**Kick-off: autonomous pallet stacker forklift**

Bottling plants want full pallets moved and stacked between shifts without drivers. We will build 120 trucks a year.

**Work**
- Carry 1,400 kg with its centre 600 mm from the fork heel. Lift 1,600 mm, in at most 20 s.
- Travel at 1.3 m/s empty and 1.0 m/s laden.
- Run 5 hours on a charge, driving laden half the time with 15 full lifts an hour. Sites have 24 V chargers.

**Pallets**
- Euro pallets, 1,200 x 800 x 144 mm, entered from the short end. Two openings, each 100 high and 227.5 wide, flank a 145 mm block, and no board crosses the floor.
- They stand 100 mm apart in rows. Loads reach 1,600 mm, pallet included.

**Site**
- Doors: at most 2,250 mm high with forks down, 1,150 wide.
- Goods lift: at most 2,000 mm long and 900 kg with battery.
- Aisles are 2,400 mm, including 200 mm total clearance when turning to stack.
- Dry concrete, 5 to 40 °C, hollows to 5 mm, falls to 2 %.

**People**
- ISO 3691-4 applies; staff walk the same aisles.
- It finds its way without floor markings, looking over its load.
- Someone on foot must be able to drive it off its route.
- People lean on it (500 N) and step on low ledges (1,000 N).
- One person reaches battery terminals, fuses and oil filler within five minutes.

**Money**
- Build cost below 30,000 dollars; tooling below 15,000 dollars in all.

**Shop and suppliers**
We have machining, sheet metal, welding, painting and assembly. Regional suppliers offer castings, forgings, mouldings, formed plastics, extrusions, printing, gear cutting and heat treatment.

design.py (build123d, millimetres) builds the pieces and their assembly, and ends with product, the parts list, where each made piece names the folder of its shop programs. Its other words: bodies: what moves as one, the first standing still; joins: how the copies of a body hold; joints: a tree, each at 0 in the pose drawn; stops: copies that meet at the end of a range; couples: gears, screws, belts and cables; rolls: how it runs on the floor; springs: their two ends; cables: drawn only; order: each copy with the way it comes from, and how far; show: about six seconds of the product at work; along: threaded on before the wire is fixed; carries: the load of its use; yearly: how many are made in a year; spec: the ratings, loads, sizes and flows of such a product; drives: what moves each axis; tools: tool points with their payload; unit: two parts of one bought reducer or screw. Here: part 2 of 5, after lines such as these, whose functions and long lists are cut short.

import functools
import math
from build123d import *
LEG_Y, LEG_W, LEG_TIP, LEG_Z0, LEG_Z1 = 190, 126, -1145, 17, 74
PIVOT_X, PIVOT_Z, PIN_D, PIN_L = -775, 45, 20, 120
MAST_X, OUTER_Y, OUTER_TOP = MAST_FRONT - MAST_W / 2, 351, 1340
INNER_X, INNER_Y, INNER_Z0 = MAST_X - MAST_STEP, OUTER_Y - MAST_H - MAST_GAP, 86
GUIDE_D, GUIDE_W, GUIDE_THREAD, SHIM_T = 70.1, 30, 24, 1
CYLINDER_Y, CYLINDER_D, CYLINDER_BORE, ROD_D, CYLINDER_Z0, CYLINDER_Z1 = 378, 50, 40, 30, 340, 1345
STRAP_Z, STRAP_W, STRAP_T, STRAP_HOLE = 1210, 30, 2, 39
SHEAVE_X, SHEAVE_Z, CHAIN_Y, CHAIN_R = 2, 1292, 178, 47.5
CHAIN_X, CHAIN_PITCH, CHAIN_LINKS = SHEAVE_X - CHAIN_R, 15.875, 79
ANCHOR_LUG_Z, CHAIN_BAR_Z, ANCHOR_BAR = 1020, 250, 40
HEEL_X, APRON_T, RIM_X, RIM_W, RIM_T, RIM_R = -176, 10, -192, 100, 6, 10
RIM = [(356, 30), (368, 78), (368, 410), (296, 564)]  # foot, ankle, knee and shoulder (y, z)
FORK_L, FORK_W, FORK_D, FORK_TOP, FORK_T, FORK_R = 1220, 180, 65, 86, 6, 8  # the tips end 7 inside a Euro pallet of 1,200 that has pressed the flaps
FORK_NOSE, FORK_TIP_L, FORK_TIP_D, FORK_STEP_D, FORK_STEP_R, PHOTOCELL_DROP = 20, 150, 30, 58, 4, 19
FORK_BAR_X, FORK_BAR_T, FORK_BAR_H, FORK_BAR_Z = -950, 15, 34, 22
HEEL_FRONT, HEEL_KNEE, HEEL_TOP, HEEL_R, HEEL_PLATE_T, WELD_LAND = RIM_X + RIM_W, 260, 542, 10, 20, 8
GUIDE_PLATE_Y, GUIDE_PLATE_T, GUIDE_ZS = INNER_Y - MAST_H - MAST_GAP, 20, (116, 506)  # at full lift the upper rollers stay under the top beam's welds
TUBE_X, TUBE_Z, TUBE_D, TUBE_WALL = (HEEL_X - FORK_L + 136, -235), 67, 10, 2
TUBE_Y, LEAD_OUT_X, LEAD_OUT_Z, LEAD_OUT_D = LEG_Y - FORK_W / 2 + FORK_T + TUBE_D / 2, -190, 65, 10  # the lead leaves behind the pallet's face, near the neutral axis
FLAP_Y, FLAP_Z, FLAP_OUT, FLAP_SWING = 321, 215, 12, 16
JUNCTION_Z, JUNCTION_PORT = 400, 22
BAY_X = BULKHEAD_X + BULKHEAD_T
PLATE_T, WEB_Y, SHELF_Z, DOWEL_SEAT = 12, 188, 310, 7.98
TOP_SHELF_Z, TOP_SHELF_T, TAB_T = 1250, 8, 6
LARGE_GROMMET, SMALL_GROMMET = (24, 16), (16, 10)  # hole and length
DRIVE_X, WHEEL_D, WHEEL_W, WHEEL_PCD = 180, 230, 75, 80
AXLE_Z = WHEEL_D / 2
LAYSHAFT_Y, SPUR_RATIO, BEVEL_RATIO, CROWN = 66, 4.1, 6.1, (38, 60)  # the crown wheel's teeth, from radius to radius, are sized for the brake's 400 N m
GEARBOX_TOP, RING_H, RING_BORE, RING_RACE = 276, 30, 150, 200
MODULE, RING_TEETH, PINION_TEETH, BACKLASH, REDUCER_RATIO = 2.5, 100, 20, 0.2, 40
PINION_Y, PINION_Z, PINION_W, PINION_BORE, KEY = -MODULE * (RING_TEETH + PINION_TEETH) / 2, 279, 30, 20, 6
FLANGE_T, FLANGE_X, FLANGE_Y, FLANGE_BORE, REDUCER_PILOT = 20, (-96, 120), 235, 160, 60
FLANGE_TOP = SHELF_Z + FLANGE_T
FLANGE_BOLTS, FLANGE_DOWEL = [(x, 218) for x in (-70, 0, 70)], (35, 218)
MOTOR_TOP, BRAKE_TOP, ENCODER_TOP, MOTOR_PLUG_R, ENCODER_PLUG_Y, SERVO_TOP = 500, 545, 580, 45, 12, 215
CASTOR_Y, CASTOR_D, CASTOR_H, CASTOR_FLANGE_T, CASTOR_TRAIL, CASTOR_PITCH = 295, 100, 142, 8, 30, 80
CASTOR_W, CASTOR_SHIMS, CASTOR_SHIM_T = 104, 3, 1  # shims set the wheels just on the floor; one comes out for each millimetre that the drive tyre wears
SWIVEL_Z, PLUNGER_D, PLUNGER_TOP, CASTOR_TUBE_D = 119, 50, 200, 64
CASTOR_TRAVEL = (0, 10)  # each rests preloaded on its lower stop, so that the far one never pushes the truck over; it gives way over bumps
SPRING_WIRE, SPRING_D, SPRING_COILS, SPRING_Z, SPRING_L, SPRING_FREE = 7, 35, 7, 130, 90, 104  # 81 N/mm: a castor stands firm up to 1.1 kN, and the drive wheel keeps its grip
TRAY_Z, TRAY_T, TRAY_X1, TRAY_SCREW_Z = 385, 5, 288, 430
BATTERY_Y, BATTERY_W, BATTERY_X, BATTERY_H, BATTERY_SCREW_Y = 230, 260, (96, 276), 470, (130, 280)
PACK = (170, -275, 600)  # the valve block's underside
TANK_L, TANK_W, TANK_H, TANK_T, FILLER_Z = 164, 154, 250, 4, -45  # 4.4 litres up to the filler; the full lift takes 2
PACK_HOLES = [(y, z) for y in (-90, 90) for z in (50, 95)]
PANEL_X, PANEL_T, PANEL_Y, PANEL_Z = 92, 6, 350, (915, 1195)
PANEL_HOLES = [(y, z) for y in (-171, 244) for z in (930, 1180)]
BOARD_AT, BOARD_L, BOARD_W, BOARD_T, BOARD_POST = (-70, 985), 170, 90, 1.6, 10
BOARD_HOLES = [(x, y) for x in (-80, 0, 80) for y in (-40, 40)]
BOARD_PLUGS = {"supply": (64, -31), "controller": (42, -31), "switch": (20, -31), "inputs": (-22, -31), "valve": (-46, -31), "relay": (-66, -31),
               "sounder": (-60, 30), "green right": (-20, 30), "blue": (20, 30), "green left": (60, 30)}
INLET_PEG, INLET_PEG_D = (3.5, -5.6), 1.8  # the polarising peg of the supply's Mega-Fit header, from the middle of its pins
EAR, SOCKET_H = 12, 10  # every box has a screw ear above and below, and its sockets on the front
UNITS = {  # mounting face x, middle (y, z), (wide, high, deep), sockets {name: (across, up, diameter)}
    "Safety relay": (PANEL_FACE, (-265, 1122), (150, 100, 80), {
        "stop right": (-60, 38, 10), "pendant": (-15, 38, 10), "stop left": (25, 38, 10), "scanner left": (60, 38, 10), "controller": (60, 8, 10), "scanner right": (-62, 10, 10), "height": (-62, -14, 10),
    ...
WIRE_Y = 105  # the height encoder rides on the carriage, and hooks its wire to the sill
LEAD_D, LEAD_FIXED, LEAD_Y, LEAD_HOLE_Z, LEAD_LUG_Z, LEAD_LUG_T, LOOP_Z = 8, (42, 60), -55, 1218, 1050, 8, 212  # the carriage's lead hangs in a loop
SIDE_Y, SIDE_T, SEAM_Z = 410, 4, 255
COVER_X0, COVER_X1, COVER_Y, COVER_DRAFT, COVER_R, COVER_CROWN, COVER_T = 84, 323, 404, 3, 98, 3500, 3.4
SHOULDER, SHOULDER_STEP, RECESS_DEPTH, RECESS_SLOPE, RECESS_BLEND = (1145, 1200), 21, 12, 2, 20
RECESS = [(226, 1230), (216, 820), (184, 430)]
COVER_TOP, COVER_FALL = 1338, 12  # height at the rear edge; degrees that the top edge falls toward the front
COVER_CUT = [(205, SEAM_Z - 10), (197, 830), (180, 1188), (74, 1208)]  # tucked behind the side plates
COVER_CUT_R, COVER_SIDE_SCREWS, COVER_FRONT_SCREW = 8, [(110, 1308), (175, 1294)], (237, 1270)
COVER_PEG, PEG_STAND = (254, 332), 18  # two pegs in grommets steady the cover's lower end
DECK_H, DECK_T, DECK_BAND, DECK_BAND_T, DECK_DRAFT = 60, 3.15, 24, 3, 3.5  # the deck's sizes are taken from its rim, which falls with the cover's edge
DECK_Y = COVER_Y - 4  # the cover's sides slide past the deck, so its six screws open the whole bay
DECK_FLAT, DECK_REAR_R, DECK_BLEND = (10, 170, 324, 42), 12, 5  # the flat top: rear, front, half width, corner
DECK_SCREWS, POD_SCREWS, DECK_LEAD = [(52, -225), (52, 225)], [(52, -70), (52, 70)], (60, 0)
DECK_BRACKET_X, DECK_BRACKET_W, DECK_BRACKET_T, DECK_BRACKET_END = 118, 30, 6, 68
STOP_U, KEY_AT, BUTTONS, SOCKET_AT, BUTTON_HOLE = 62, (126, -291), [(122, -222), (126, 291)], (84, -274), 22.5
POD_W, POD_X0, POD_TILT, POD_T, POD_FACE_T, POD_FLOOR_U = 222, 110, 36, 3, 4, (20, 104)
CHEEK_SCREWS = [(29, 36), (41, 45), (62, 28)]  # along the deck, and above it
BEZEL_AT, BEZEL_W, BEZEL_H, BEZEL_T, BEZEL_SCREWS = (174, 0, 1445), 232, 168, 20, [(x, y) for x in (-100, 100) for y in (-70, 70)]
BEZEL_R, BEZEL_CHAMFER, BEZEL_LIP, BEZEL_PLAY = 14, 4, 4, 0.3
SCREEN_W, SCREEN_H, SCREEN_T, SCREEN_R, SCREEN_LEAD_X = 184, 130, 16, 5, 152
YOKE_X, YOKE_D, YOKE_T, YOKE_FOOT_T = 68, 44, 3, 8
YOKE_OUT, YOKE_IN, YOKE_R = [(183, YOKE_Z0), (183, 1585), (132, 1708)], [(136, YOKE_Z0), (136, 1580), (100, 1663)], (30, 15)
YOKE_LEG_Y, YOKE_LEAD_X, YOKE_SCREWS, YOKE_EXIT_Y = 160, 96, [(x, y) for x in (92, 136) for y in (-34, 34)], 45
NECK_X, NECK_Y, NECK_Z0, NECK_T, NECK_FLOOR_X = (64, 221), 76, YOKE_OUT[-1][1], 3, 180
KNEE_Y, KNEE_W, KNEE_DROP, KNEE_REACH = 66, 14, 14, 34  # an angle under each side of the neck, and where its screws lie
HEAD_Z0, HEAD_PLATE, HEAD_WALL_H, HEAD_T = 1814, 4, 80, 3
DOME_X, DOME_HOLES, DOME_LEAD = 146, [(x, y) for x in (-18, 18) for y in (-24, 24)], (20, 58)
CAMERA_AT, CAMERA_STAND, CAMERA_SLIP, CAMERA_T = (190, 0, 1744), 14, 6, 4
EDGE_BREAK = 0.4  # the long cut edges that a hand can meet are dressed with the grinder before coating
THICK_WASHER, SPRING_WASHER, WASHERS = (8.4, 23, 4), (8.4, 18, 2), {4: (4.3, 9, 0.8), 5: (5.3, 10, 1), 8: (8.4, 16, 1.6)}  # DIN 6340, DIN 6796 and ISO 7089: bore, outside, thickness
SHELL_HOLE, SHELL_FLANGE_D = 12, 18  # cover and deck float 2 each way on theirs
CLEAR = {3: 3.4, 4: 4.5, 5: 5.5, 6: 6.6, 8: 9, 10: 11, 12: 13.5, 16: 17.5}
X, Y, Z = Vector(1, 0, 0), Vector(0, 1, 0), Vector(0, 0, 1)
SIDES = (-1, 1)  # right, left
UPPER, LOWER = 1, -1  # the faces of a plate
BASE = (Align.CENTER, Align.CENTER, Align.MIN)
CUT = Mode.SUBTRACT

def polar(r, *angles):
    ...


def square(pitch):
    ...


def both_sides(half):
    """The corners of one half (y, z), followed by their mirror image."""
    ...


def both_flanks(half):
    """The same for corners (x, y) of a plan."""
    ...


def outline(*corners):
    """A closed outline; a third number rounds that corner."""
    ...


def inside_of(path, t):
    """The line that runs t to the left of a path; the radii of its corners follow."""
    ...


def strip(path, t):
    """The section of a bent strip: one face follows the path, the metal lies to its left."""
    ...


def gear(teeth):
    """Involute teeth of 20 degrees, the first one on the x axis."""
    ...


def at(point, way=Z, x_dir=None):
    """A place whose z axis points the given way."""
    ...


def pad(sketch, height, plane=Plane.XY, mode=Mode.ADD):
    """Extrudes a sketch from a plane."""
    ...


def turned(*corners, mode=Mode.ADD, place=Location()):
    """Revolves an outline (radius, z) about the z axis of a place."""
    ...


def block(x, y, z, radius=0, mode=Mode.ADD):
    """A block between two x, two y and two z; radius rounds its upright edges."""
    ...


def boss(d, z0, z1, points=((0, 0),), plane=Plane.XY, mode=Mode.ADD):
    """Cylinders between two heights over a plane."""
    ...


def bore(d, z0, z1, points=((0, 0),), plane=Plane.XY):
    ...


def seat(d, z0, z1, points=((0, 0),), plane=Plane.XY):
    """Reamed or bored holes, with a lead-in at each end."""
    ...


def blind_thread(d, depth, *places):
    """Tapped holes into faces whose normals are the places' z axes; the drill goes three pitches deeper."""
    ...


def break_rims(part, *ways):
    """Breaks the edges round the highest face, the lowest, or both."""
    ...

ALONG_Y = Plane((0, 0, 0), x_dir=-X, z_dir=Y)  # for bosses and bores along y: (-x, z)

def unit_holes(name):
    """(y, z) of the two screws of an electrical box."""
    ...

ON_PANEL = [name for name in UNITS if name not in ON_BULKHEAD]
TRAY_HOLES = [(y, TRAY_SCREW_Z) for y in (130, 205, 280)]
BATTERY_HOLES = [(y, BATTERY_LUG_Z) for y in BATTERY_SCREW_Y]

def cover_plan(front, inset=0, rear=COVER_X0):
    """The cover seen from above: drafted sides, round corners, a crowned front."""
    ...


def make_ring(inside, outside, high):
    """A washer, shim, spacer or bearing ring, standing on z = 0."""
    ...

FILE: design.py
def make_cylinder_strap():
    r, back = CYLINDER_D / 2 + STRAP_T, OUTER_Y - CYLINDER_Y + STRAP_T
    with BuildPart() as part:
        with BuildSketch(Plane.XY.offset(-STRAP_W / 2)):
            for s in SIDES:
                add(outline((s * (STRAP_HOLE + 9), back), (s * r, back, STRAP_T), (s * r, 0), (s * (r - STRAP_T), 0), (s * (r - STRAP_T), back - STRAP_T, 2 * STRAP_T), (s * (STRAP_HOLE + 9), back - STRAP_T)))
            with BuildLine():
                for radius in (r, r - STRAP_T):
                    CenterArc((0, 0), radius, 0, 180)
                for s in SIDES:
                    Line((s * r, 0), (s * (r - STRAP_T), 0))
            make_face()
        extrude(amount=STRAP_W)
        bore(CLEAR[6], back - STRAP_T, back, [(s * STRAP_HOLE, 0) for s in SIDES], ALONG_Y)
    return part.part


ANCHOR_PIN = round((2 * SHEAVE_Z - ANCHOR_LUG_Z - CHAIN_BAR_Z + math.pi * CHAIN_R - CHAIN_LINKS * CHAIN_PITCH) / 2, 1)
ANCHOR_EYE = ANCHOR_PIN + 8  # each anchor draws in 36, which takes up 5 % of the chain


def make_chain_anchor():
    with BuildPart() as part:
        boss(16, -25, ANCHOR_EYE - 22)
        block((-8, 8), (-10, 10), (ANCHOR_EYE - 22, ANCHOR_EYE), 3)
        for y in (-5, 5):
            block((-8, 8), (y - 2, y + 2), (ANCHOR_EYE - 16, ANCHOR_EYE), mode=CUT)
        boss(6, -11, 11, [(0, ANCHOR_PIN)], ALONG_Y)
    return part.part


# ---------------------------------------------------------------- carriage and forks: one MIG weldment

RIM_PATH = both_sides([RIM[0], *[(*corner, RIM_R + RIM_T) for corner in RIM[1:]]])
APRON_FACE = HEEL_X + APRON_T
FLAP_HOLES, FLAP_LEADS = [(y, 42) for y in (-20, 20)], [(s * FLAP_Y, FLAP_Z + 20) for s in SIDES]
JUNCTION_HOLES = [(0, s * 46) for s in SIDES]


def make_carriage_rim(dressed=True):
    with BuildPart() as part:
        pad(strip(RIM_PATH, RIM_T), RIM_W)
        if dressed:
            chamfer(part.edges().filter_by(Axis.Z).sort_by(Axis.Y)[:4], EDGE_BREAK)  # across both feet
            break_rims(part, LOWER, UPPER)
    return part.part


def make_apron():
    """Its lower edge is cut to the forks, and is fillet-welded over their tops and corners."""
    _, first, *corners, last, _ = inside_of(RIM_PATH, RIM_T)
    bend, half = FORK_R + FORK_T, FORK_W / 2 + 0.5
    with BuildPart() as part:
        pad(outline((first[0] - RIM_T, FORK_TOP - bend), (first[0], FORK_TOP), *corners, (last[0], FORK_TOP), (last[0] + RIM_T, FORK_TOP - bend)), APRON_T)
        for s in SIDES:
            pad(Pos(s * LEG_Y, FORK_TOP) * outline(*both_sides([(half, -FORK_D), (half, 0, bend)])), APRON_T, mode=CUT)
        bore(5, 0, APRON_T, [(s * FLAP_Y + y, FLAP_Z + z) for s in SIDES for y, z in FLAP_HOLES])
        bore(SMALL_GROMMET[0], 0, APRON_T, FLAP_LEADS)
        bore(4, 0, APRON_T, [(y, JUNCTION_Z + z) for y, z in JUNCTION_HOLES])
    return part.part


FORK_BAR_Y, FORK_BAR_TOP = FORK_W / 2 - FORK_T - FORK_BAR_T / 2, FORK_BAR_Z + FORK_BAR_H


def make_fork(dressed=True):
    """The heel's top edge is the origin. Top and walls run on past the apron as tongues, which are fillet-welded to the faces of the fork bars."""
    end, step, half, tongue = FORK_NOSE - FORK_L, FORK_TIP_L - FORK_L, FORK_W / 2, HEEL_FRONT - WELD_LAND - HEEL_X
    with BuildPart() as part:
        pad(strip(both_sides([(half, -FORK_D), (half, 0, FORK_R + FORK_T)]), FORK_T), end - tongue, Plane.YZ.offset(tongue))
        for s in SIDES:
            block((APRON_T, tongue), (s * (FORK_BAR_Y - FORK_BAR_T / 2), s * half), (-FORK_R - FORK_T, 0), mode=CUT)
        bore(LEAD_OUT_D, -half, half, [(LEAD_OUT_X - HEEL_X, LEAD_OUT_Z - FORK_TOP)], Plane.XZ)  # both walls, so that one fork serves each side
        pad(outline((FORK_BAR_X - HEEL_X, -FORK_D), (step, -FORK_STEP_D), (step, -FORK_TIP_D, FORK_STEP_R), (end, -FORK_TIP_D), (end, -FORK_D)), FORK_W, Plane.XZ.offset(-half), CUT)
        with BuildSketch():
            with Locations((PIVOT_X - HEEL_X, 0)):
                RectangleRounded(200, 72, 20)  # window over the load rollers
        extrude(amount=-FORK_T, mode=CUT)
        if dressed:  # the window and the walls' lower edges; both ends are welded
            window = [edge for face in part.faces().filter_by(Axis.Z) for wire in face.inner_wires() for edge in wire.edges()]
            walls = [edge for face in part.faces().filter_by(Axis.Y) for edge in face.outer_wire().edges()]
            chamfer(window + [edge for edge in walls if edge.center().Z < EDGE_BREAK - FORK_TIP_D and edge.center().X < 0], EDGE_BREAK)
    return part.part


def make_fork_nose():
    with BuildPart() as part:
        pad(outline(*both_flanks([(FORK_NOSE / 2, FORK_W / 2), (-FORK_NOSE / 2, FORK_W / 2 - FORK_NOSE)])), FORK_TIP_D, Plane.XY.offset(-FORK_TIP_D / 2))
        bore(12, -FORK_NOSE, FORK_NOSE, [(0, FORK_TIP_D / 2 - PHOTOCELL_DROP)], Plane.YZ)  # M12 x 1
    return part.part


def lead_way(t):
    block((APRON_FACE - 10, APRON_FACE + 20), (JUNCTION_Z + JUNCTION_PORT - 15, JUNCTION_Z + JUNCTION_PORT + 15), (0, t), 8, CUT)


def make_fork_bar():
    """Stiffener and heel in one piece, so that no weld lies across the heel."""
    with BuildPart() as part:
        pad(outline((FORK_BAR_X, FORK_BAR_Z), (HEEL_FRONT, FORK_BAR_Z), (HEEL_FRONT, HEEL_KNEE), (APRON_FACE + 45, HEEL_TOP), (APRON_FACE, HEEL_TOP), (APRON_FACE, FORK_BAR_TOP, HEEL_R), (FORK_BAR_X, FORK_BAR_TOP)), FORK_BAR_T)
        lead_way(FORK_BAR_T)
    return part.part


def make_guide_plate():
    front = INNER_X + 27
    with BuildPart() as part:
        pad(outline((APRON_FACE, FORK_TOP), (front, FORK_TOP, 20), (front, HEEL_TOP, 20), (APRON_FACE, HEEL_TOP)), GUIDE_PLATE_T)
        lead_way(GUIDE_PLATE_T)
        bore(GUIDE_THREAD, 0, GUIDE_PLATE_T, [(INNER_X, z) for z in GUIDE_ZS])  # M24 x 1.5, for the rollers
    return part.part


PACKER_T = LEG_Y + FORK_BAR_Y - FORK_BAR_T / 2 - GUIDE_PLATE_Y


def make_heel_packer():
    """It fills the gap between guide plate and outer fork bar, and stands proud for a fillet on each."""
    with BuildPart() as part:
        block((HEEL_FRONT + WELD_LAND - 40, HEEL_FRONT + WELD_LAND), (FORK_TOP, HEEL_KNEE), (0, PACKER_T))
    return part.part


HEEL_PLATE_Y = (LEG_Y - FORK_BAR_Y + FORK_BAR_T / 2, GUIDE_PLATE_Y - GUIDE_PLATE_T)


def make_heel_plate():
    """It lies on the fork's tongue, and spreads the pull of the fork's top to inner fork bar and guide plate."""
    with BuildPart() as part:
        block((APRON_FACE, HEEL_FRONT - 2 * WELD_LAND), HEEL_PLATE_Y, (0, HEEL_PLATE_T))
    return part.part


def make_lead_tube():
    return make_ring(TUBE_D - 2 * TUBE_WALL, TUBE_D, TUBE_X[1] - TUBE_X[0])


ENCODER_HOLES = [(0, s * 40) for s in SIDES]


def make_chain_bar():
    with BuildPart() as part:
        Box(50, 2 * (GUIDE_PLATE_Y - GUIDE_PLATE_T), ANCHOR_BAR, align=BASE)
        bore(CLEAR[16], 0, ANCHOR_BAR, [(0, s * CHAIN_Y) for s in SIDES])
        bore(16, 0, ANCHOR_BAR, [(0, LEAD_Y)])  # M16 x 1.5, for the gland
        bore(CLEAR[12], 0, ANCHOR_BAR, [(0, WIRE_Y)])
        blind_thread(4, 9, *[Pos(x, WIRE_Y + y, ANCHOR_BAR) for x, y in ENCODER_HOLES])
    return part.part


def make_photocell():
    with BuildPart() as part:
        boss(12, -50, 0)
    return part.part


def make_flap_switch():
    """The fixed half of a pallet switch: the hinge is the origin, x points at the apron."""
    with BuildPart() as part:
        block((FLAP_OUT - 6, FLAP_OUT), (-30, 30), (0, 52))
        block((-8, FLAP_OUT), (-24, 24), (-8, 30))
        boss(6, -34, 34, plane=ALONG_Y)
        block((FLAP_OUT - 4, FLAP_OUT), (-20, 20), (-110, 0))
        bore(CLEAR[5], 0, FLAP_OUT, FLAP_HOLES, Plane.YZ)
    return part.part


def make_flap():
    with BuildPart() as part:
        pad(outline((-15, 12), (-15, -140), (FLAP_OUT, -140), (FLAP_OUT, 0), (FLAP_OUT - 12 * math.tan(math.radians(FLAP_SWING)), 12)), 74, Plane.XZ.offset(-37))
        block((-12, FLAP_OUT), (-31, 31), (-140, 12), mode=CUT)
        bore(6.2, -37, 37, plane=ALONG_Y)
    return part.part


JUNCTION_D = 30


def make_junction_box():
    with BuildPart() as part:
        block((-20, 20), (-52, 52), (0, 3), 5)
        block((-20, 20), (-40, 40), (3, JUNCTION_D), 4)
        boss(14, -30, 30, [(k * JUNCTION_PORT, 16) for k in (-1, 0, 1)], Plane.YZ)
        boss(16, JUNCTION_D, JUNCTION_D + SOCKET_H)
        bore(CLEAR[4], 0, 3, JUNCTION_HOLES)
    return part.part


# ---------------------------------------------------------------- drive unit, about the steering axis

AXLE = Plane((0, 0, AXLE_Z), x_dir=-X, z_dir=Y)
RING_SCREWS, RING_TAPS = polar(111, *range(0, 360, 60)), polar(87, *range(30, 360, 60))
MOTOR_SCREWS, WHEEL_SCREWS = polar(66.5, *range(45, 360, 90)), polar(WHEEL_PCD / 2, *range(90, 450, 72))
REDUCER_SCREWS, HOME_AT = square(74), polar(111, -60)[0]
MOTOR_STUDS, SERVO_PLUGS = polar(MOTOR_PLUG_R, -118, -90, -62), {"motor": (0, -18), "encoder": (14, 8), "angle": (-14, 8)}
BRAKE_PLUGS = dict(zip(("brake", "brake switch"), polar(MOTOR_PLUG_R, 90, 130)))
AXLE_BEARING, AXLE_BEARING_YS, LAY_BEARING, LAY_BEARING_ZS = (30.1, 55, 17), (24, 92), (15.1, 35, 11), (185, 228)


def make_drive_flange():
    with BuildPart() as part:
        block(FLANGE_X, (-FLANGE_Y, FLANGE_Y), (0, FLANGE_T), 12)
        seat(FLANGE_BORE, 0, FLANGE_T)
        seat(REDUCER_PILOT, 0, FLANGE_T, [(0, PINION_Y)])
        bore(CLEAR[12], 0, FLANGE_T, [(x, s * y) for x, y in FLANGE_BOLTS for s in SIDES])
        seat(8, 0, FLANGE_T, [(FLANGE_DOWEL[0], s * FLANGE_DOWEL[1]) for s in SIDES])
        bore(CLEAR[8], 0, FLANGE_T, RING_TAPS)
        bore(6, 0, FLANGE_T, [(x, PINION_Y + y) for x, y in REDUCER_SCREWS])
        bore(12, 0, FLANGE_T, [HOME_AT])  # M12 x 1, for the straight-ahead switch
    return part.part


def make_gearbox_case():
    with BuildPart() as part:
        boss(250, 236, GEARBOX_TOP)
        block((-32, 32), (42, 100), (AXLE_Z, 236), 10)
        turned((0, 17), (38, 17), (38, 42), (CROWN[1] + 10, 42, 4), (CROWN[1] + 10, 100, 8), (36, 100), (36, 113, 3), (0, 113), place=AXLE.location)
        turned((0, 17), (23.5, 17), (23.5, 24), (27.5, 24), (27.5, 41), (23, 41), (23, 50), (CROWN[1] + 3, 50), (CROWN[1] + 3, 92), (27.5, 92), (27.5, 109.5), (0, 109.5), place=AXLE.location, mode=CUT)
        bore(22, 160, 246, [(0, LAYSHAFT_Y)])
        for z in LAY_BEARING_ZS:
            bore(LAY_BEARING[1], z, z + LAY_BEARING[2], [(0, LAYSHAFT_Y)])
        bore(110, 246, 266, [(0, LAYSHAFT_Y)])
        bore(40, 246, GEARBOX_TOP)
        bore(8, GEARBOX_TOP - 18, GEARBOX_TOP, RING_SCREWS)
        bore(6, GEARBOX_TOP - 11, GEARBOX_TOP, MOTOR_SCREWS)
    return part.part


def make_wheel_axle():
    """With its wheel flange and crown wheel; z runs along the axle."""
    with BuildPart() as part:
        turned((0, -10), (19, -10), (20, -9), (20, 2), (55, 2), (55, 15), (15, 15), (15, 78), (CROWN[0], 78), (CROWN[0], 72.5), (CROWN[1], 76.1), (CROWN[1], 88), (19, 88), (19, 91.9), (15, 91.9), (15, 109), (0, 109))
        bore(10, 2, 15, WHEEL_SCREWS)
    return part.part


def make_layshaft():
    with BuildPart() as part:
        turned((0, AXLE_Z + CROWN[0]), (6.2, AXLE_Z + CROWN[0]), (9.8, AXLE_Z + CROWN[1]), (7.5, AXLE_Z + CROWN[1] + 1), (7.5, 196.1), (10, 196.1), (10, 227.9), (7.5, 227.9), (7.5, 249), (52.8, 249), (52.8, 263), (0, 263))
    return part.part


def motor_shaft():
    with BuildSketch() as sketch:
        Circle(7)
        Rectangle(11, 14, mode=Mode.INTERSECT)
    return sketch.sketch


def make_input_pinion():
    with BuildPart() as part:
        boss(25.8, 247, 270)
        pad(motor_shaft(), 21, Plane.XY.offset(249), CUT)
    return part.part


def make_wheel_rim():
    with BuildPart() as part:
        turned((20, -10), (75, -10, 6), (75, -WHEEL_W / 2), (90, -WHEEL_W / 2), (90, WHEEL_W / 2), (75, WHEEL_W / 2), (75, 2, 6), (20, 2))
        bore(CLEAR[10], -10, 2, WHEEL_SCREWS)
    return part.part


def make_tyre():
    with BuildPart() as part:
        turned(*both_flanks([(90, WHEEL_W / 2), (WHEEL_D / 2, WHEEL_W / 2, 8)]))
    return part.part


RACE_Z = GEARBOX_TOP + 17


def make_slewing_gear():
    with BuildPart() as part:
        pad(gear(RING_TEETH), RING_H, Plane.XY.offset(GEARBOX_TOP))
        bore(RING_RACE + 0.2, GEARBOX_TOP, GEARBOX_TOP + RING_H)
        turned((RING_RACE / 2 - 1, RACE_Z - 4.2), (RING_RACE / 2 + 3.2, RACE_Z), (RING_RACE / 2 - 1, RACE_Z + 4.2), mode=CUT)
        with Locations(*[(*p, GEARBOX_TOP + RING_H) for p in RING_SCREWS]):
            CounterBoreHole(CLEAR[8] / 2, 7, 9, RING_H)
    return part.part


def make_slewing_hub():
    r, race, pilot = RING_BORE / 2, RING_RACE / 2, FLANGE_BORE / 2 - 0.06
    with BuildPart() as part:
        turned((r, GEARBOX_TOP + 4), (race, GEARBOX_TOP + 4), (race, RACE_Z - 3), (race + 3, RACE_Z), (race, RACE_Z + 3), (race, SHELF_Z), (pilot, SHELF_Z), (pilot, SHELF_Z + 4), (pilot - 1, SHELF_Z + 5), (r, SHELF_Z + 5))
        bore(8, SHELF_Z - 20, SHELF_Z, RING_TAPS)
    return part.part


def make_traction_stator():
    with BuildPart() as part:
        turned((0, GEARBOX_TOP - 4), (20, GEARBOX_TOP - 4), (20, GEARBOX_TOP), (73, GEARBOX_TOP), (73, GEARBOX_TOP + 12), (58, GEARBOX_TOP + 12), (58, MOTOR_TOP), (0, MOTOR_TOP))
        with BuildSketch(Plane.XY.offset(FLANGE_TOP + 20)):
            with PolarLocations(58, 24):
                Rectangle(8, 6)  # cooling flutes
        extrude(amount=MOTOR_TOP - FLANGE_TOP - 40, mode=CUT)
        bore(72, 310, 480)
        bore(20.1, GEARBOX_TOP - 4, MOTOR_TOP)
        bore(CLEAR[6], GEARBOX_TOP, GEARBOX_TOP + 12, MOTOR_SCREWS)
    return part.part


def make_traction_rotor():
    """With the brake's friction disc."""
    with BuildPart() as part:
        pad(motor_shaft(), 20, Plane.XY.offset(250))
        turned((0, 270), (10, 270), (10, 310.1), (14, 310.1), (14, 325), (35, 325), (35, 465), (14, 465), (14, 479.9), (10, 479.9), (10, MOTOR_TOP + 4), (30, MOTOR_TOP + 4), (30, MOTOR_TOP + 12),
               (10, MOTOR_TOP + 12), (10, BRAKE_TOP - 1), (5, BRAKE_TOP - 1), (5, ENCODER_TOP - 12), (0, ENCODER_TOP - 12))
    return part.part


def make_traction_brake():
    with BuildPart() as part:
        boss(116, MOTOR_TOP, BRAKE_TOP)
        boss(16, BRAKE_TOP, BRAKE_TOP + 20, MOTOR_STUDS)
        boss(12, BRAKE_TOP, BRAKE_TOP + 20, BRAKE_PLUGS.values())
        bore(64, MOTOR_TOP + 3.8, MOTOR_TOP + 12.2)
        bore(22, MOTOR_TOP, BRAKE_TOP)
    return part.part


def make_traction_encoder():
    with BuildPart() as part:
        boss(58, BRAKE_TOP, ENCODER_TOP)
        boss(12, ENCODER_TOP, ENCODER_TOP + SOCKET_H, [(0, s * ENCODER_PLUG_Y) for s in SIDES])
        bore(10.1, BRAKE_TOP, ENCODER_TOP - 10)
    return part.part


SHAFT_END, SHAFT_SHOULDER = PINION_Z + 1 - FLANGE_TOP, PINION_Z + PINION_W - FLANGE_TOP  # the gearmotor stands on z = 0
KEY_L, KEYWAY = 22, PINION_BORE / 2 + 2.8


def make_steering_reducer():
    with BuildPart() as part:
        block((-45, 45), (-45, 45), (0, 10), 5)
        turned((0, -8), (REDUCER_PILOT / 2 - 1, -8), (REDUCER_PILOT / 2 - 0.02, -7), (REDUCER_PILOT / 2 - 0.02, 0), (38, 0), (38, 80, 3), (0, 80))
        block((-30, 30), (-30, 30), (80, 95), 5)
        bore(25.1, -8, 20)
        bore(60, 20, 72)
        bore(14.1, 72, 95)
        bore(CLEAR[6], 0, 10, REDUCER_SCREWS)
    return part.part


def key_seat():
    """A 6 x 6 key of DIN 6885 form A, seen along x."""
    with BuildSketch() as sketch:
        with Locations((0, (SHAFT_END + SHAFT_SHOULDER) / 2)):
            SlotOverall(KEY_L, KEY, rotation=90)
    return sketch.sketch


def make_steering_shaft():
    r = PINION_BORE / 2 - 0.005
    with BuildPart() as part:
        turned((0, SHAFT_END), (r - 0.5, SHAFT_END), (r, SHAFT_END + 0.5), (r, SHAFT_SHOULDER), (12.5, SHAFT_SHOULDER), (12.5, 20.1), (29, 20.1), (29, 48), (0, 48))
        pad(key_seat(), KEY, Plane.YZ.offset(PINION_BORE / 2 - 3.5), CUT)
        bore(8, SHAFT_END, SHAFT_END + 18)
    return part.part


def make_key():
    with BuildPart() as part:
        pad(key_seat(), KEY, Plane.YZ.offset(PINION_BORE / 2 - 3.5))
    return part.part


def make_steering_stator():
    with BuildPart() as part:
        block((-30, 30), (-30, 30), (95, SERVO_TOP), 9)
        boss(16, SERVO_TOP, SERVO_TOP + SOCKET_H, SERVO_PLUGS.values())
        bore(14.1, 95, 195)
        bore(34, 108, 178)
    return part.part


def make_steering_rotor():
    with BuildPart() as part:
        turned((0, 48.5), (7, 48.5), (7, 108.1), (16.5, 108.1), (16.5, 177.9), (7, 177.9), (7, 194), (0, 194))
    return part.part


def make_steering_pinion():
    with BuildPart() as part:
        pad(gear(PINION_TEETH), PINION_W)
        seat(PINION_BORE, 0, PINION_W)
        block((0, KEYWAY), (-KEY / 2, KEY / 2), (0, PINION_W), mode=CUT)
    return part.part


CASTOR_KEY_Z, CASTOR_KEY = 180, 8


def make_castor_top():
    """The housing; the ends of its slot stop the plunger's key."""
    roof = SPRING_Z + SPRING_L
    with BuildPart() as part:
        block((-CASTOR_W / 2, CASTOR_W / 2), (-CASTOR_W / 2, CASTOR_W / 2), (CASTOR_H - CASTOR_FLANGE_T, CASTOR_H), 8)
        turned((0, CASTOR_H), (CASTOR_TUBE_D / 2, CASTOR_H), (CASTOR_TUBE_D / 2, roof + 8, 3), (0, roof + 8))
        bore(PLUNGER_D + 0.1, SWIVEL_Z, roof)
        block((0, CASTOR_TUBE_D), (-CASTOR_KEY / 2 - 0.05, CASTOR_KEY / 2 + 0.05), (CASTOR_KEY_Z + CASTOR_TRAVEL[0], CASTOR_KEY_Z + CASTOR_KEY + CASTOR_TRAVEL[1]), mode=CUT)
        bore(CLEAR[10], CASTOR_H - CASTOR_FLANGE_T, CASTOR_H, square(CASTOR_PITCH))
    return part.part


def make_castor_shim():
    with BuildPart() as part:
        block((-CASTOR_W / 2, CASTOR_W / 2), (-CASTOR_W / 2, CASTOR_W / 2), (0, CASTOR_SHIM_T), 8)
        bore(CASTOR_TUBE_D + 2, 0, CASTOR_SHIM_T)
        bore(CLEAR[10], 0, CASTOR_SHIM_T, square(CASTOR_PITCH))
    return part.part

def make_castor_plunger():
    r, cup = PLUNGER_D / 2, (SPRING_D + SPRING_WIRE) / 2 + 1
    with BuildPart() as part:
        turned((0, SWIVEL_Z - 13), (20, SWIVEL_Z - 13), (20, SWIVEL_Z - 9), (12, SWIVEL_Z - 9), (12, SWIVEL_Z), (r, SWIVEL_Z), (r, PLUNGER_TOP), (cup, PLUNGER_TOP), (cup, SPRING_Z), (0, SPRING_Z))
        block((cup + 1, CASTOR_TUBE_D / 2 - 1), (-CASTOR_KEY / 2, CASTOR_KEY / 2), (CASTOR_KEY_Z, CASTOR_KEY_Z + CASTOR_KEY))
    return part.part


def make_castor_spring():
    """As fitted, with its ends ground flat."""
    with BuildPart() as part:
        with BuildLine():
            coil = Helix(SPRING_L / (SPRING_COILS + 1), SPRING_L, SPRING_D / 2)
        with BuildSketch(Plane(coil @ 0, z_dir=coil % 0)):
            Circle(SPRING_WIRE / 2)
        sweep(is_frenet=True)
        Cylinder(SPRING_D, SPRING_L, align=BASE, mode=Mode.INTERSECT)
    return part.part


def make_castor_fork():
    top, axle = SWIVEL_Z - 0.1, CASTOR_D / 2
    with BuildPart() as part:
        boss(70, top - 16, top)
        for y in (-26, 21):
            pad(outline((23, top - 10), (-23, top - 10), (-CASTOR_TRAIL - 16, axle - 14, 10), (-CASTOR_TRAIL + 14, axle - 14, 10)), 5, Plane.XZ.offset(y))
        boss(15, -26, 26, [(CASTOR_TRAIL, axle)], ALONG_Y)
        turned((0, top), (12.1, top), (12.1, SWIVEL_Z - 8.9), (20.1, SWIVEL_Z - 8.9), (20.1, SWIVEL_Z - 13.1), (0, SWIVEL_Z - 13.1), mode=CUT)
    return part.part


def make_castor_wheel():
    with BuildPart() as part:
        turned(*both_flanks([(7.55, 20.8), (16, 20.8), (18, 14), (36, 14), (38, 20), (CASTOR_D / 2, 20, 5)]))
    return part.part


# ---------------------------------------------------------------- battery, power pack and electrics

def make_battery_tray():
    with BuildPart() as part:
        floor = TRAY_Z - TRAY_T
        pad(strip([(BAY_X, TRAY_SCREW_Z + 20), (BAY_X, floor, 6 + TRAY_T), (TRAY_X1, floor, 6 + TRAY_T), (TRAY_X1, floor + 32)], TRAY_T), BATTERY_W - 20, Plane.XZ.offset(10 - BATTERY_W / 2))
        bore(CLEAR[8], BAY_X, BAY_X + TRAY_T, [(y - BATTERY_Y, z) for y, z in TRAY_HOLES], Plane.YZ)
    return part.part


BATTERY_POSTS = {"plus": (240, 60, 20), "minus": (255, -90, 20), "converter": (205, -13, 12), "bus": (255, 10, 10), "key": (255, 100, 10), "charge plus": (150, 85, 16), "charge minus": (175, 85, 16)}  # x, y, diameter


def make_battery():
    with BuildPart() as part:
        block(BATTERY_X, (-BATTERY_W / 2, BATTERY_W / 2), (0, BATTERY_H), 6)
        block((BAY_X, BATTERY_X[0] + 4), (BATTERY_SCREW_Y[0] - BATTERY_Y - 15, BATTERY_SCREW_Y[1] - BATTERY_Y + 15), (BATTERY_H - 20, BATTERY_H))
        block((BAY_X, BAY_X + 5), (BATTERY_SCREW_Y[0] - BATTERY_Y - 15, BATTERY_SCREW_Y[1] - BATTERY_Y + 15), (BATTERY_H, BATTERY_H + 24))
        bore(CLEAR[8], BAY_X, BAY_X + 5, [(y - BATTERY_Y, z - TRAY_Z) for y, z in BATTERY_HOLES], Plane.YZ)
        for x, y, d in BATTERY_POSTS.values():
            boss(d, BATTERY_H, BATTERY_H + SOCKET_H, [(x, y)])
        block((BATTERY_X[1], BATTERY_X[1] + 22), (-110, 10), (390, 400), 4)  # handle
        block((BATTERY_X[1], BATTERY_X[1] + 14), (-100, 0), (390, 400), mode=CUT)
    return part.part


PACK_PORTS = {"right": (10, -100), "right leak": (-40, -102), "left": (95, 75), "left leak": (111, 50)}  # G3/8 and G1/4, pointing down
PUMP_TOP, PUMP_POSTS, VALVE_AT, PRESSURE_AT = 280, {"plus": (38, -25), "minus": (38, 25)}, (85, -15), (100, 55)


def make_valve_block():
    with BuildPart() as part:
        block((-60, 60), (-60, 60), (0, 70))
        block((BAY_X - PACK[0], BAY_X - PACK[0] + 10), (-105, 105), (35, 110))
        block((BAY_X - PACK[0], -60), (-60, 60), (35, 70))
        block((-52, 24), (-112, -60), (0, 28))
        block((50, 120), (38, 88), (0, 28), 6)
        block((60, 100), (-35, 5), (15, 55), 4)  # proportional lowering valve
        boss(10, 55, 65, [VALVE_AT])
        boss(20, 28, 65, [PRESSURE_AT])  # pressure sensor: it weighs the load, and tells when the chains go slack
        for name, port in PACK_PORTS.items():
            boss(12 if "leak" in name else 18, -12, 0, [port])
        bore(CLEAR[8], BAY_X - PACK[0], BAY_X - PACK[0] + 10, PACK_HOLES, Plane.YZ)
    return part.part


def make_pump_motor():
    with BuildPart() as part:
        turned((0, 70), (57, 70), (57, PUMP_TOP - 40), (55, PUMP_TOP - 40), (55, PUMP_TOP, 6), (0, PUMP_TOP))
        boss(16, PUMP_TOP - 6, PUMP_TOP + SOCKET_H, PUMP_POSTS.values())
    return part.part


def make_oil_tank():
    filler = (TANK_L / 2 + 22, -10)
    with BuildPart() as part:
        block((-TANK_L / 2, TANK_L / 2), (-TANK_W / 2, TANK_W / 2), (-TANK_H, -20), 30)
        fillet(part.faces().filter_by(Axis.Z).edges(), 8)
        boss(116, -20, 0)
        boss(24, 0, filler[0], [(filler[1], FILLER_Z)], Plane.YZ)
        boss(28, FILLER_Z - 13, -15, [filler])  # filler with its breather cap
        block((TANK_T - TANK_L / 2, TANK_L / 2 - TANK_T), (TANK_T - TANK_W / 2, TANK_W / 2 - TANK_T), (TANK_T - TANK_H, -20 - TANK_T), 30 - TANK_T, CUT)
        bore(116 - 2 * TANK_T, -20 - TANK_T, -TANK_T)
    return part.part


def make_electrical_plate():
    with BuildPart() as part:
        block((-PANEL_Y, PANEL_Y), PANEL_Z, (0, PANEL_T), 10)
        bore(CLEAR[6], 0, PANEL_T, PANEL_HOLES)
        bore(4, 0, PANEL_T, [p for name in ON_PANEL for p in unit_holes(name)])
        bore(3, 0, PANEL_T, [(BOARD_AT[0] + x, BOARD_AT[1] + y) for x, y in BOARD_HOLES])
    return part.part


def make_unit(name, fins=0):
    """An electrical box on z = 0, with its screw ears, sockets and cooling fins."""
    _, _, (wide, high, deep), sockets = UNITS[name]
    with BuildPart() as part:
        block((-wide / 2, wide / 2), (-high / 2 - EAR, high / 2 + EAR), (0, 3), 4)
        block((-wide / 2, wide / 2), (-high / 2, high / 2), (3, deep), 3)
        for k in range(fins):
            for s in SIDES:
                block((s * (wide / 2 - 6), s * wide / 2), (-high / 2, high / 2), (7 + 7 * k, 11 + 7 * k), mode=CUT)
        for across, up, d in sockets.values():
            boss(d, deep, deep + SOCKET_H, [(across, up)])
        bore(CLEAR[4], 0, 3, [(0, s * (high + EAR) / 2) for s in SIDES])
    return part.part


def make_interface_board():
    with BuildPart() as part:
        block((-BOARD_L / 2, BOARD_L / 2), (-BOARD_W / 2, BOARD_W / 2), (0, BOARD_T))
        bore(3.2, 0, BOARD_T, BOARD_HOLES)
        bore(INLET_PEG_D, 0, BOARD_T, [Vector(BOARD_PLUGS["supply"]) + Vector(INLET_PEG)])
    return part.part


ENCODER_H, WIRE_NOZZLE = 70, 8


def make_height_encoder():
    with BuildPart() as part:
        block((-15, 15), (-47, 47), (0, 3), 4)
        block((-23, 23), (-32, 32), (0, ENCODER_H), 6)
        boss(10, -WIRE_NOZZLE, ENCODER_H + SOCKET_H)
        bore(CLEAR[4], 0, 3, ENCODER_HOLES)
    return part.part


CHARGE_POSTS, CHARGE_SCREWS, CHARGE_T, CHARGE_BOSS, CHARGE_STUD = [(-12, -28), (12, 28)], [(0, -62), (0, 62)], 10, 8, 40
CHARGE_NUT, LUG_T, LUG_L, LUG_D = (8, 13, 6.8), 3, 38, 10  # each lug is clamped between two nuts by a spring washer, so that no plastic lies in the joint


def make_charge_block():
    with BuildPart() as part:
        block((-35, 35), (-72, 72), (0, CHARGE_T), 6)
        boss(15.6, -CHARGE_BOSS, 0, CHARGE_POSTS)
        bore(8.2, -CHARGE_BOSS, CHARGE_T, CHARGE_POSTS)
        bore(CLEAR[5], 0, CHARGE_T, CHARGE_SCREWS)
    return part.part


def make_charge_pad():
    with BuildPart() as part:
        block((-16, 40), (-20, 20), (0, 4), 4)
        boss(8, -CHARGE_STUD, 0)
    return part.part


def make_cable_lug():
    """To DIN 46235, for M8 and 25 mm2; its palm lies on z = 0."""
    with BuildPart() as part:
        block((-8, 8), (-10, 18), (0, LUG_T), 4)
        boss(LUG_D, 14, LUG_L, [(0, LUG_D / 2)], ALONG_Y)
        bore(7, 18, LUG_L, [(0, LUG_D / 2)], ALONG_Y)
        bore(WASHERS[8][0], 0, LUG_T)
    return part.part


# ---------------------------------------------------------------- cover, deck and screen

def cover_front(inset=0):
    """The body that the cover wraps, less inset all round; it runs on past the cover's edges."""
    low, high = (z - inset * SHOULDER_STEP / (2 * (SHOULDER[1] - SHOULDER[0])) for z in SHOULDER)
    rows = [(0, SEAM_Z - 30), (0, low - 8), (0.04, low), (0.14, low + 8), (0.86, high - 8), (0.96, high), (1, high + 8), (1, COVER_TOP + 30)]
    with BuildPart() as body:
        loft([Pos(0, 0, z) * cover_plan(COVER_X1 - step * SHOULDER_STEP, inset, COVER_X0 - 24) for step, z in rows], ruled=True)
    return body.part


def cover_recess(inset=0):
    sink, (top, waist, foot) = inset * math.hypot(1, 1 / RECESS_SLOPE), RECESS
    with BuildPart() as body:
        for x in (COVER_X1 - 23, COVER_X1 + 7):
            grow = (x - COVER_X1 + 5) * RECESS_SLOPE
            with BuildSketch(Plane.YZ.offset(x - sink)):
                add(outline(*both_sides([(top[0] + grow, top[1]), (waist[0] + grow, waist[1], 4000), (foot[0] + grow, foot[1] - grow, 50 + grow)])))
        loft(ruled=True)
        pad(cover_plan(COVER_X1 - RECESS_DEPTH, inset), COVER_TOP, mode=CUT)
        floor = body.faces().filter_by(GeomType.CYLINDER).sort_by(SortBy.AREA)[-1]
        fillet(floor.edges().sort_by(Axis.Z)[:-1], RECESS_BLEND + inset)
    return body.part


@functools.cache
def cover_body(inset):
    with BuildPart() as body:
        add(cover_front(inset))
        add(cover_recess(inset), mode=CUT)
        fillet(body.edges(Select.NEW), RECESS_BLEND - inset)
    return body.part


COVER_RIM = Pos(COVER_X0, 0, COVER_TOP) * Rot(0, COVER_FALL, 0)


def cover_side(s, inset=0):
    """The plane of the cover's side wall: a sketch's (x, z) lies on it, and its normal points to the right."""
    return Pos(COVER_X0, s * COVER_Y) * Rot(0, 0, -s * COVER_DRAFT) * Pos(-COVER_X0, -s * inset) * Plane.XZ.location


def cover_face(s, inset=0, point=COVER_FRONT_SCREW):
    """A place on the cover's crowned front, facing out."""
    y, z = point
    return Pos(COVER_X1 - SHOULDER_STEP * (z > SHOULDER[1]) - COVER_CROWN, 0, z) * Rot(0, 0, s * math.degrees(math.asin(y / COVER_CROWN))) * Pos(COVER_CROWN - inset, 0) * Plane.YZ.location


COVER_SCREWS = [cover_side(s) * Pos(*p) * Rot(90 + 90 * s, 0, 0) for s in SIDES for p in COVER_SIDE_SCREWS] + [cover_face(s) for s in SIDES]


def make_cover():
    with BuildPart() as part:
        add(cover_body(0))
        add(cover_body(COVER_T), mode=CUT)
        split(bisect_by=Plane.YZ.offset(COVER_X0))
        split(bisect_by=Plane.XY.offset(SEAM_Z))
        split(bisect_by=Plane(COVER_RIM), keep=Keep.BOTTOM)
        pad(outline(*COVER_CUT[:2], (*COVER_CUT[2], COVER_CUT_R), COVER_CUT[3], (COVER_CUT[3][0], COVER_CUT[0][1])), 2 * SIDE_Y, Plane.XZ.offset(-SIDE_Y), CUT)
        for place in COVER_SCREWS:
            bore(SHELL_HOLE, -8, 2, plane=Plane(place))
    return part.part


def make_cover_peg():
    with BuildPart() as part:
        turned((0, 0), (12, 0), (12, -2), (6.1, -2), (6.1, -PEG_STAND - 8), (4, -PEG_STAND - 14), (0, -PEG_STAND - 14))
    return part.part


def deck_plan(rear, front, half, corner, rear_corner):
    side = lambda u: half - u * math.tan(math.radians(COVER_DRAFT))
    with BuildSketch() as sketch:
        add(outline(*both_flanks([(rear, side(rear)), (front + 10, side(front + 10))])))
        with Locations(Pos(front - COVER_CROWN, 0) * Rot(0, 0, 180)):
            Circle(COVER_CROWN, mode=Mode.INTERSECT)
        fillet(sketch.vertices().sort_by(Axis.X)[-2:], corner)
        fillet(sketch.vertices().sort_by(Axis.X)[:2], rear_corner)
    return sketch.sketch


DECK_RIM = COVER_RIM * Pos(0, 0, 1)
DECK = DECK_RIM * Pos(0, 0, DECK_H)
DECK_LEAN, DECK_FALL = math.tan(math.radians(DECK_DRAFT)), math.tan(math.radians(COVER_FALL))
DECK_SECTION = [(DECK_Y + 10 * DECK_LEAN, -10), (DECK_Y - DECK_BAND * DECK_LEAN, DECK_BAND), (DECK_FLAT[2], DECK_H), (0, DECK_H)]


def blend(before, corner, after, back, on):
    """Rows that round the crease at a row, from the fractions back and on of the ways to its neighbours."""
    weights = [(back * (1 - f) ** 2, on * f ** 2) for f in (0, 1 / 3, 2 / 3, 1)]
    return [[c + (b - c) * wb + (a - c) * wa for b, c, a in zip(before, corner, after)] for wb, wa in weights]


@functools.cache
def deck_body(t):
    """The deck's band, shoulder and flat top, less a wall of t; it runs on below the rim."""
    length, (rear, front, _, corner) = (COVER_X1 - SHOULDER_STEP - COVER_X0) * math.hypot(1, DECK_FALL), DECK_FLAT
    *sides, (half, high), _ = inside_of(DECK_SECTION, t)
    thin = t and DECK_BAND_T  # the sheet thins as it is drawn down the band
    foot, band = [(h, h * DECK_LEAN + thin, length - h * DECK_FALL - thin, y + t - thin, COVER_R - thin, DECK_REAR_R - 1.25 * thin) for y, h in sides]
    top, flat = [(high, rear + 0.6 * t + inset, front - 0.35 * t - inset, half - inset, corner - 0.3 * t - inset, DECK_REAR_R - t - inset) for inset in (0, DECK_BLEND)]
    k = 0.65 if t else 1  # the inside's radii are the smaller
    with BuildPart() as body:
        loft([Pos(0, 0, h) * deck_plan(*plan) for h, *plan in (foot, *blend(foot, band, top, 0.15 * k, 0.08 * k), *blend(band, top, flat, 0.12 * k, k))], ruled=True)
    return body.part


def deck_shoulder(s):
    """The place of a stop button on the deck's sloping shoulder."""
    (y0, h0), (y1, h1) = DECK_SECTION[1:3]
    slope = math.degrees(math.atan2(h1 - h0, (y0 - y1) * math.cos(math.radians(COVER_DRAFT))))
    return Pos(0, s * (y0 + y1) / 2, (h0 + h1) / 2) * Rot(0, 0, -s * COVER_DRAFT) * Rot(-s * slope, 0, 0) * Pos(STOP_U, 0)


DECK_NOTCH, DECK_NOTCH_R = (20, YOKE_IN[0][0] - 3, YOKE_OUT[0][0] + 3), 8  # round the yoke's legs: front, inner and outer edge
DECK_BUTTONS = [KEY_AT, *BUTTONS, SOCKET_AT]


def make_deck():
    with BuildPart() as part:
        add(deck_body(0))
        add(deck_body(DECK_T), mode=CUT)
        split(bisect_by=Plane.XY)
        for s in SIDES:
            block((-10, DECK_NOTCH[0]), (s * DECK_NOTCH[1], s * DECK_NOTCH[2]), (0, DECK_H), DECK_NOTCH_R, CUT)
            bore(BUTTON_HOLE, -2 * DECK_T, 1, plane=Plane(deck_shoulder(s)))
        bore(BUTTON_HOLE, DECK_H - DECK_T, DECK_H, [*DECK_BUTTONS, DECK_LEAD])
        bore(SHELL_HOLE, DECK_H - DECK_T, DECK_H, DECK_SCREWS + POD_SCREWS)
    return part.part


def on_deck(x, lift=0):
    """(x, z) of the deck's top, or of a plane that lies lift above it."""
    origin = (DECK * Pos(0, 0, lift)).position
    return x, origin.Z - (x - origin.X) * DECK_FALL


def make_deck_bracket():
    end = (DECK * Pos(DECK_BRACKET_END, 0, -DECK_T)).position
    with BuildPart() as part:
        pad(strip([(end.X, end.Z), (*on_deck(DECK_BRACKET_X, -DECK_T), 2 * DECK_BRACKET_T), (DECK_BRACKET_X, TOP_SHELF_Z)], DECK_BRACKET_T), DECK_BRACKET_W, Plane.XZ.offset(-DECK_BRACKET_W / 2))
        bore(6, -DECK_T - DECK_BRACKET_T, -DECK_T, [(DECK_SCREWS[0][0], 0)], Plane(DECK))
    return part.part


BEZEL = Pos(BEZEL_AT) * Rot(0, -POD_TILT, 0) * Plane.YZ.location  # the pod's open face


POD_INSIDE, POD_FACE_H = POD_W / 2 - POD_T, BEZEL_H - 6


def make_pod_wall():
    """The back and both cheeks of the screen's pod."""
    low, high = ((BEZEL * Pos(0, s * POD_FACE_H / 2, -POD_FACE_T)).position for s in SIDES)
    bend_x = POD_X0 + 2 * POD_T + 1
    with BuildPart() as part:
        pad(strip(both_flanks([(low.X, POD_W / 2), (POD_X0, POD_W / 2, 2 * POD_T)]), POD_T), high.Z - low.Z + 20, Plane.XY.offset(low.Z - 20))
        pad(outline((POD_X0, on_deck(POD_X0)[1]), (bend_x, on_deck(POD_X0)[1]), on_deck(bend_x + 4), on_deck(low.X), (low.X, low.Z), (high.X, high.Z), (POD_X0, high.Z)), POD_W, Plane.XZ.offset(-POD_W / 2), Mode.INTERSECT)
        bore(CLEAR[4], -POD_W / 2, POD_W / 2, CHEEK_SCREWS, Plane(DECK * Plane.XZ.location))
    return part.part


def make_pod_floor():
    """A channel that is screwed down on the deck; the pod's cheeks are screwed to its flanges."""
    (rear, front), high = POD_FLOOR_U, 53
    with BuildPart() as part:
        pad(strip(both_sides([(-POD_INSIDE, high), (-POD_INSIDE, 0, 2 * POD_T)]), POD_T), front - rear, Plane.YZ.offset(rear))
        pad(outline((front, 14), (front, high), (front - 42, high)), POD_W, Plane.XZ.offset(-POD_W / 2), CUT)
        bore(CLEAR[6], 0, POD_T, POD_SCREWS)
        bore(SMALL_GROMMET[0], 0, POD_T, [DECK_LEAD])
        bore(4, -POD_INSIDE, POD_INSIDE, CHEEK_SCREWS, Plane.XZ)
    return part.part


def make_pod_face():
    with BuildPart() as part:
        block((-POD_W / 2, POD_W / 2), (-POD_FACE_H / 2, POD_FACE_H / 2), (-POD_FACE_T, 0), 3)
        block((4 - SCREEN_W / 2, SCREEN_W / 2 - 4), (4 - SCREEN_H / 2, SCREEN_H / 2 - 4), (-POD_FACE_T, 0), 4, CUT)
        bore(4, -POD_FACE_T, 0, BEZEL_SCREWS)
    return part.part


def make_bezel():
    with BuildPart() as part:
        with BuildSketch():
            RectangleRounded(BEZEL_W, BEZEL_H, BEZEL_R)
        extrude(amount=BEZEL_T)
        chamfer(part.faces().sort_by(Axis.Z)[-1].edges(), BEZEL_CHAMFER)
        for grow, high in ((BEZEL_PLAY, SCREEN_T), (-BEZEL_LIP, BEZEL_T)):
            with BuildSketch():
                RectangleRounded(SCREEN_W + 2 * grow, SCREEN_H + 2 * grow, SCREEN_R)
            extrude(amount=high, mode=CUT)
        bore(CLEAR[4], 0, BEZEL_T, BEZEL_SCREWS)
    return part.part


GLASS = (-76, 76), (-46, 46), (BEZEL_T + 2, BEZEL_T + 3)


def make_touch_panel():
    with BuildPart() as part:
        block((-SCREEN_W / 2, SCREEN_W / 2), (-SCREEN_H / 2, SCREEN_H / 2), (0, SCREEN_T), SCREEN_R)
        block((4.5 - SCREEN_W / 2, SCREEN_W / 2 - 4.5), (4.5 - SCREEN_H / 2, SCREEN_H / 2 - 4.5), (SCREEN_T, BEZEL_T + 4), SCREEN_R)
        block(*GLASS[:2], (GLASS[2][0], BEZEL_T + 4), mode=CUT)
        boss(12, -6, 0, [(0, 10)])
    return part.part


def make_touch_glass():
    with BuildPart() as part:
        block(*GLASS)
    return part.part


BUSH_L = 38  # the M22 x 1.5 bush of every button, lamp and socket in a 22.5 hole


def make_stop_body():
    with BuildPart() as part:
        turned((0, -BUSH_L), (11, -BUSH_L), (11, 0), (14, 0), (14, 4), (0, 4))
    return part.part


def make_stop_mushroom(d=40):
    with BuildPart() as part:
        turned((0, 4), (13, 4), (14, 15), (d / 2, 17), (d / 2, 25, 3), (0, 28))
    return part.part


def make_key_switch():
    with BuildPart() as part:
        turned((0, -BUSH_L), (11, -BUSH_L), (11, 0), (15, 0), (14, 10), (10, 10), (10, 18), (0, 18))
        pad(outline(*both_sides([(4, 18), (4, 24), (11, 28, 2), (11, 44, 7)])), 2, Plane.XZ.offset(-1))
    return part.part


def make_lit_button():
    with BuildPart() as part:
        turned((0, -BUSH_L), (11, -BUSH_L), (11, 0), (15, 0), (14.5, 9), (12, 9), (12, 11, 1), (0, 11))
    return part.part


PLUG_TOP = 78


def make_pendant_socket():
    with BuildPart() as part:
        turned((0, -BUSH_L), (11, -BUSH_L), (11, 0), (19, 0), (19, 14), (0, 14))
    return part.part


def make_pendant_plug():
    with BuildPart() as part:
        turned((0, 14), (18, 14), (18, 34), (15, 36), (13, 60), (9, 66), (9, PLUG_TOP), (0, PLUG_TOP))
        block((-7, 7), (-16, 16), (66, 75), 2)  # cable clamp
    return part.part


def make_green_lamp():
    with BuildPart() as part:
        turned((0, -BUSH_L), (11, -BUSH_L), (11, 0), (22, 0), (22, 12, 9), (0, 14))
    return part.part


# ---------------------------------------------------------------- yoke and head

def yoke_path(corners, radius):
    return both_sides([corners[0], *[(*c, radius) for c in corners[1:]]])


YOKE_OUTER, YOKE_INNER = yoke_path(YOKE_OUT, YOKE_R[0]), yoke_path(YOKE_IN, YOKE_R[1])[::-1]


def make_yoke_face(dressed=True):
    with BuildPart() as part:
        pad(outline(*YOKE_OUTER, *YOKE_INNER), YOKE_T)
        if dressed:
            break_rims(part, LOWER, UPPER)  # either face may go outward
        bore(4, 0, YOKE_T, [(s * KNEE_Y, NECK_Z0 - KNEE_DROP) for s in SIDES])
    return part.part


def make_yoke_outer_strip():
    with BuildPart() as part:
        pad(strip(YOKE_OUTER, YOKE_T), YOKE_D - 2 * YOKE_T)
        bore(LARGE_GROMMET[0], NECK_Z0 - YOKE_T, NECK_Z0, [(s * YOKE_EXIT_Y, YOKE_D / 2 - YOKE_T) for s in SIDES], ALONG_Y)  # the leads go up into the neck
    return part.part


def make_yoke_inner_strip():
    """One half of the arch; a whole one would not go round the brake's ram."""
    with BuildPart() as part:
        pad(strip([(0, YOKE_IN[-1][1]), *YOKE_INNER[len(YOKE_IN):]], YOKE_T), YOKE_D - 2 * YOKE_T, Plane.XY.offset(YOKE_T - YOKE_D / 2))
    return part.part


def make_yoke_foot():
    with BuildPart() as part:
        block((YOKE_X - 4, 150), (-45, 45), (0, YOKE_FOOT_T), 4)
        bore(LARGE_GROMMET[0], 0, YOKE_FOOT_T, [(YOKE_LEAD_X, 0)])
        bore(CLEAR[8], 0, YOKE_FOOT_T, YOKE_SCREWS)
    return part.part


CAMERA = at(CAMERA_AT, (1, 0, -1), Y)  # between the bracket's screws; z is the line of sight
CAMERA_SCREWS = [(CAMERA * Pos(0, s * 9)).position for s in SIDES]


def make_neck():
    with BuildPart() as part:
        pad(strip(both_flanks([(NECK_X[1], NECK_Y), (NECK_X[0], NECK_Y, 2 * NECK_T)]), NECK_T), HEAD_Z0 - NECK_Z0, Plane.XY.offset(NECK_Z0))
        pad(outline((NECK_X[1] - 33, NECK_Z0), (NECK_X[1], NECK_Z0), (NECK_X[1], NECK_Z0 + 33)), 2 * NECK_Y, Plane.XZ.offset(-NECK_Y), CUT)
        bore(CLEAR[4], -NECK_Y, NECK_Y, [(p.X, p.Z) for p in CAMERA_SCREWS], Plane.XZ)
    return part.part


def make_neck_floor():
    with BuildPart() as part:
        block((YOKE_X + YOKE_D, NECK_FLOOR_X), (NECK_T - NECK_Y, NECK_Y - NECK_T), (0, NECK_T))
        bore(CLEAR[3], 0, NECK_T, [(DOME_X + x, y) for x, y in DOME_HOLES])
        bore(SMALL_GROMMET[0], 0, NECK_T, [(DOME_X + DOME_LEAD[0], DOME_LEAD[1])])
        bore(4, 0, NECK_T, [(YOKE_X + YOKE_D + KNEE_REACH, s * KNEE_Y) for s in SIDES])
    return part.part


def make_neck_knee():
    """Its corner is the origin."""
    with BuildPart() as part:
        pad(strip([(KNEE_REACH + KNEE_W / 2, 0), (0, 0, 2 * NECK_T), (0, -KNEE_DROP - KNEE_W / 2)], NECK_T), KNEE_W, Plane.XZ.offset(-KNEE_W / 2))
        bore(CLEAR[4], -NECK_T, 0, [(KNEE_REACH, 0)])
        bore(CLEAR[4], 0, NECK_T, [(0, -KNEE_DROP)], Plane.YZ)
    return part.part


CAMERA_HOLES, CAMERA_LEAD = [(s * 22.5, -CAMERA_SLIP) for s in SIDES], (0, -CAMERA_SLIP)


def make_camera_bracket():
    half = NECK_Y - NECK_T
    with BuildPart() as part:
        pad(strip(both_sides([(half, -9), (half, CAMERA_STAND, 2 * CAMERA_T)]), CAMERA_T), 34, Plane.XZ.offset(-17))
        bore(4, -half, half, [(s * 9, 0) for s in SIDES], Plane.YZ)
        bore(CLEAR[3], CAMERA_STAND - CAMERA_T, CAMERA_STAND, CAMERA_HOLES)
        bore(10, CAMERA_STAND - CAMERA_T, CAMERA_STAND, [CAMERA_LEAD])
    return part.part


def make_depth_camera():
    with BuildPart() as part:
        with BuildSketch():
            SlotOverall(90, 25)
        extrude(amount=24)
        bore(3, 0, 7, [(x, 0) for x, _ in CAMERA_HOLES])
    return part.part
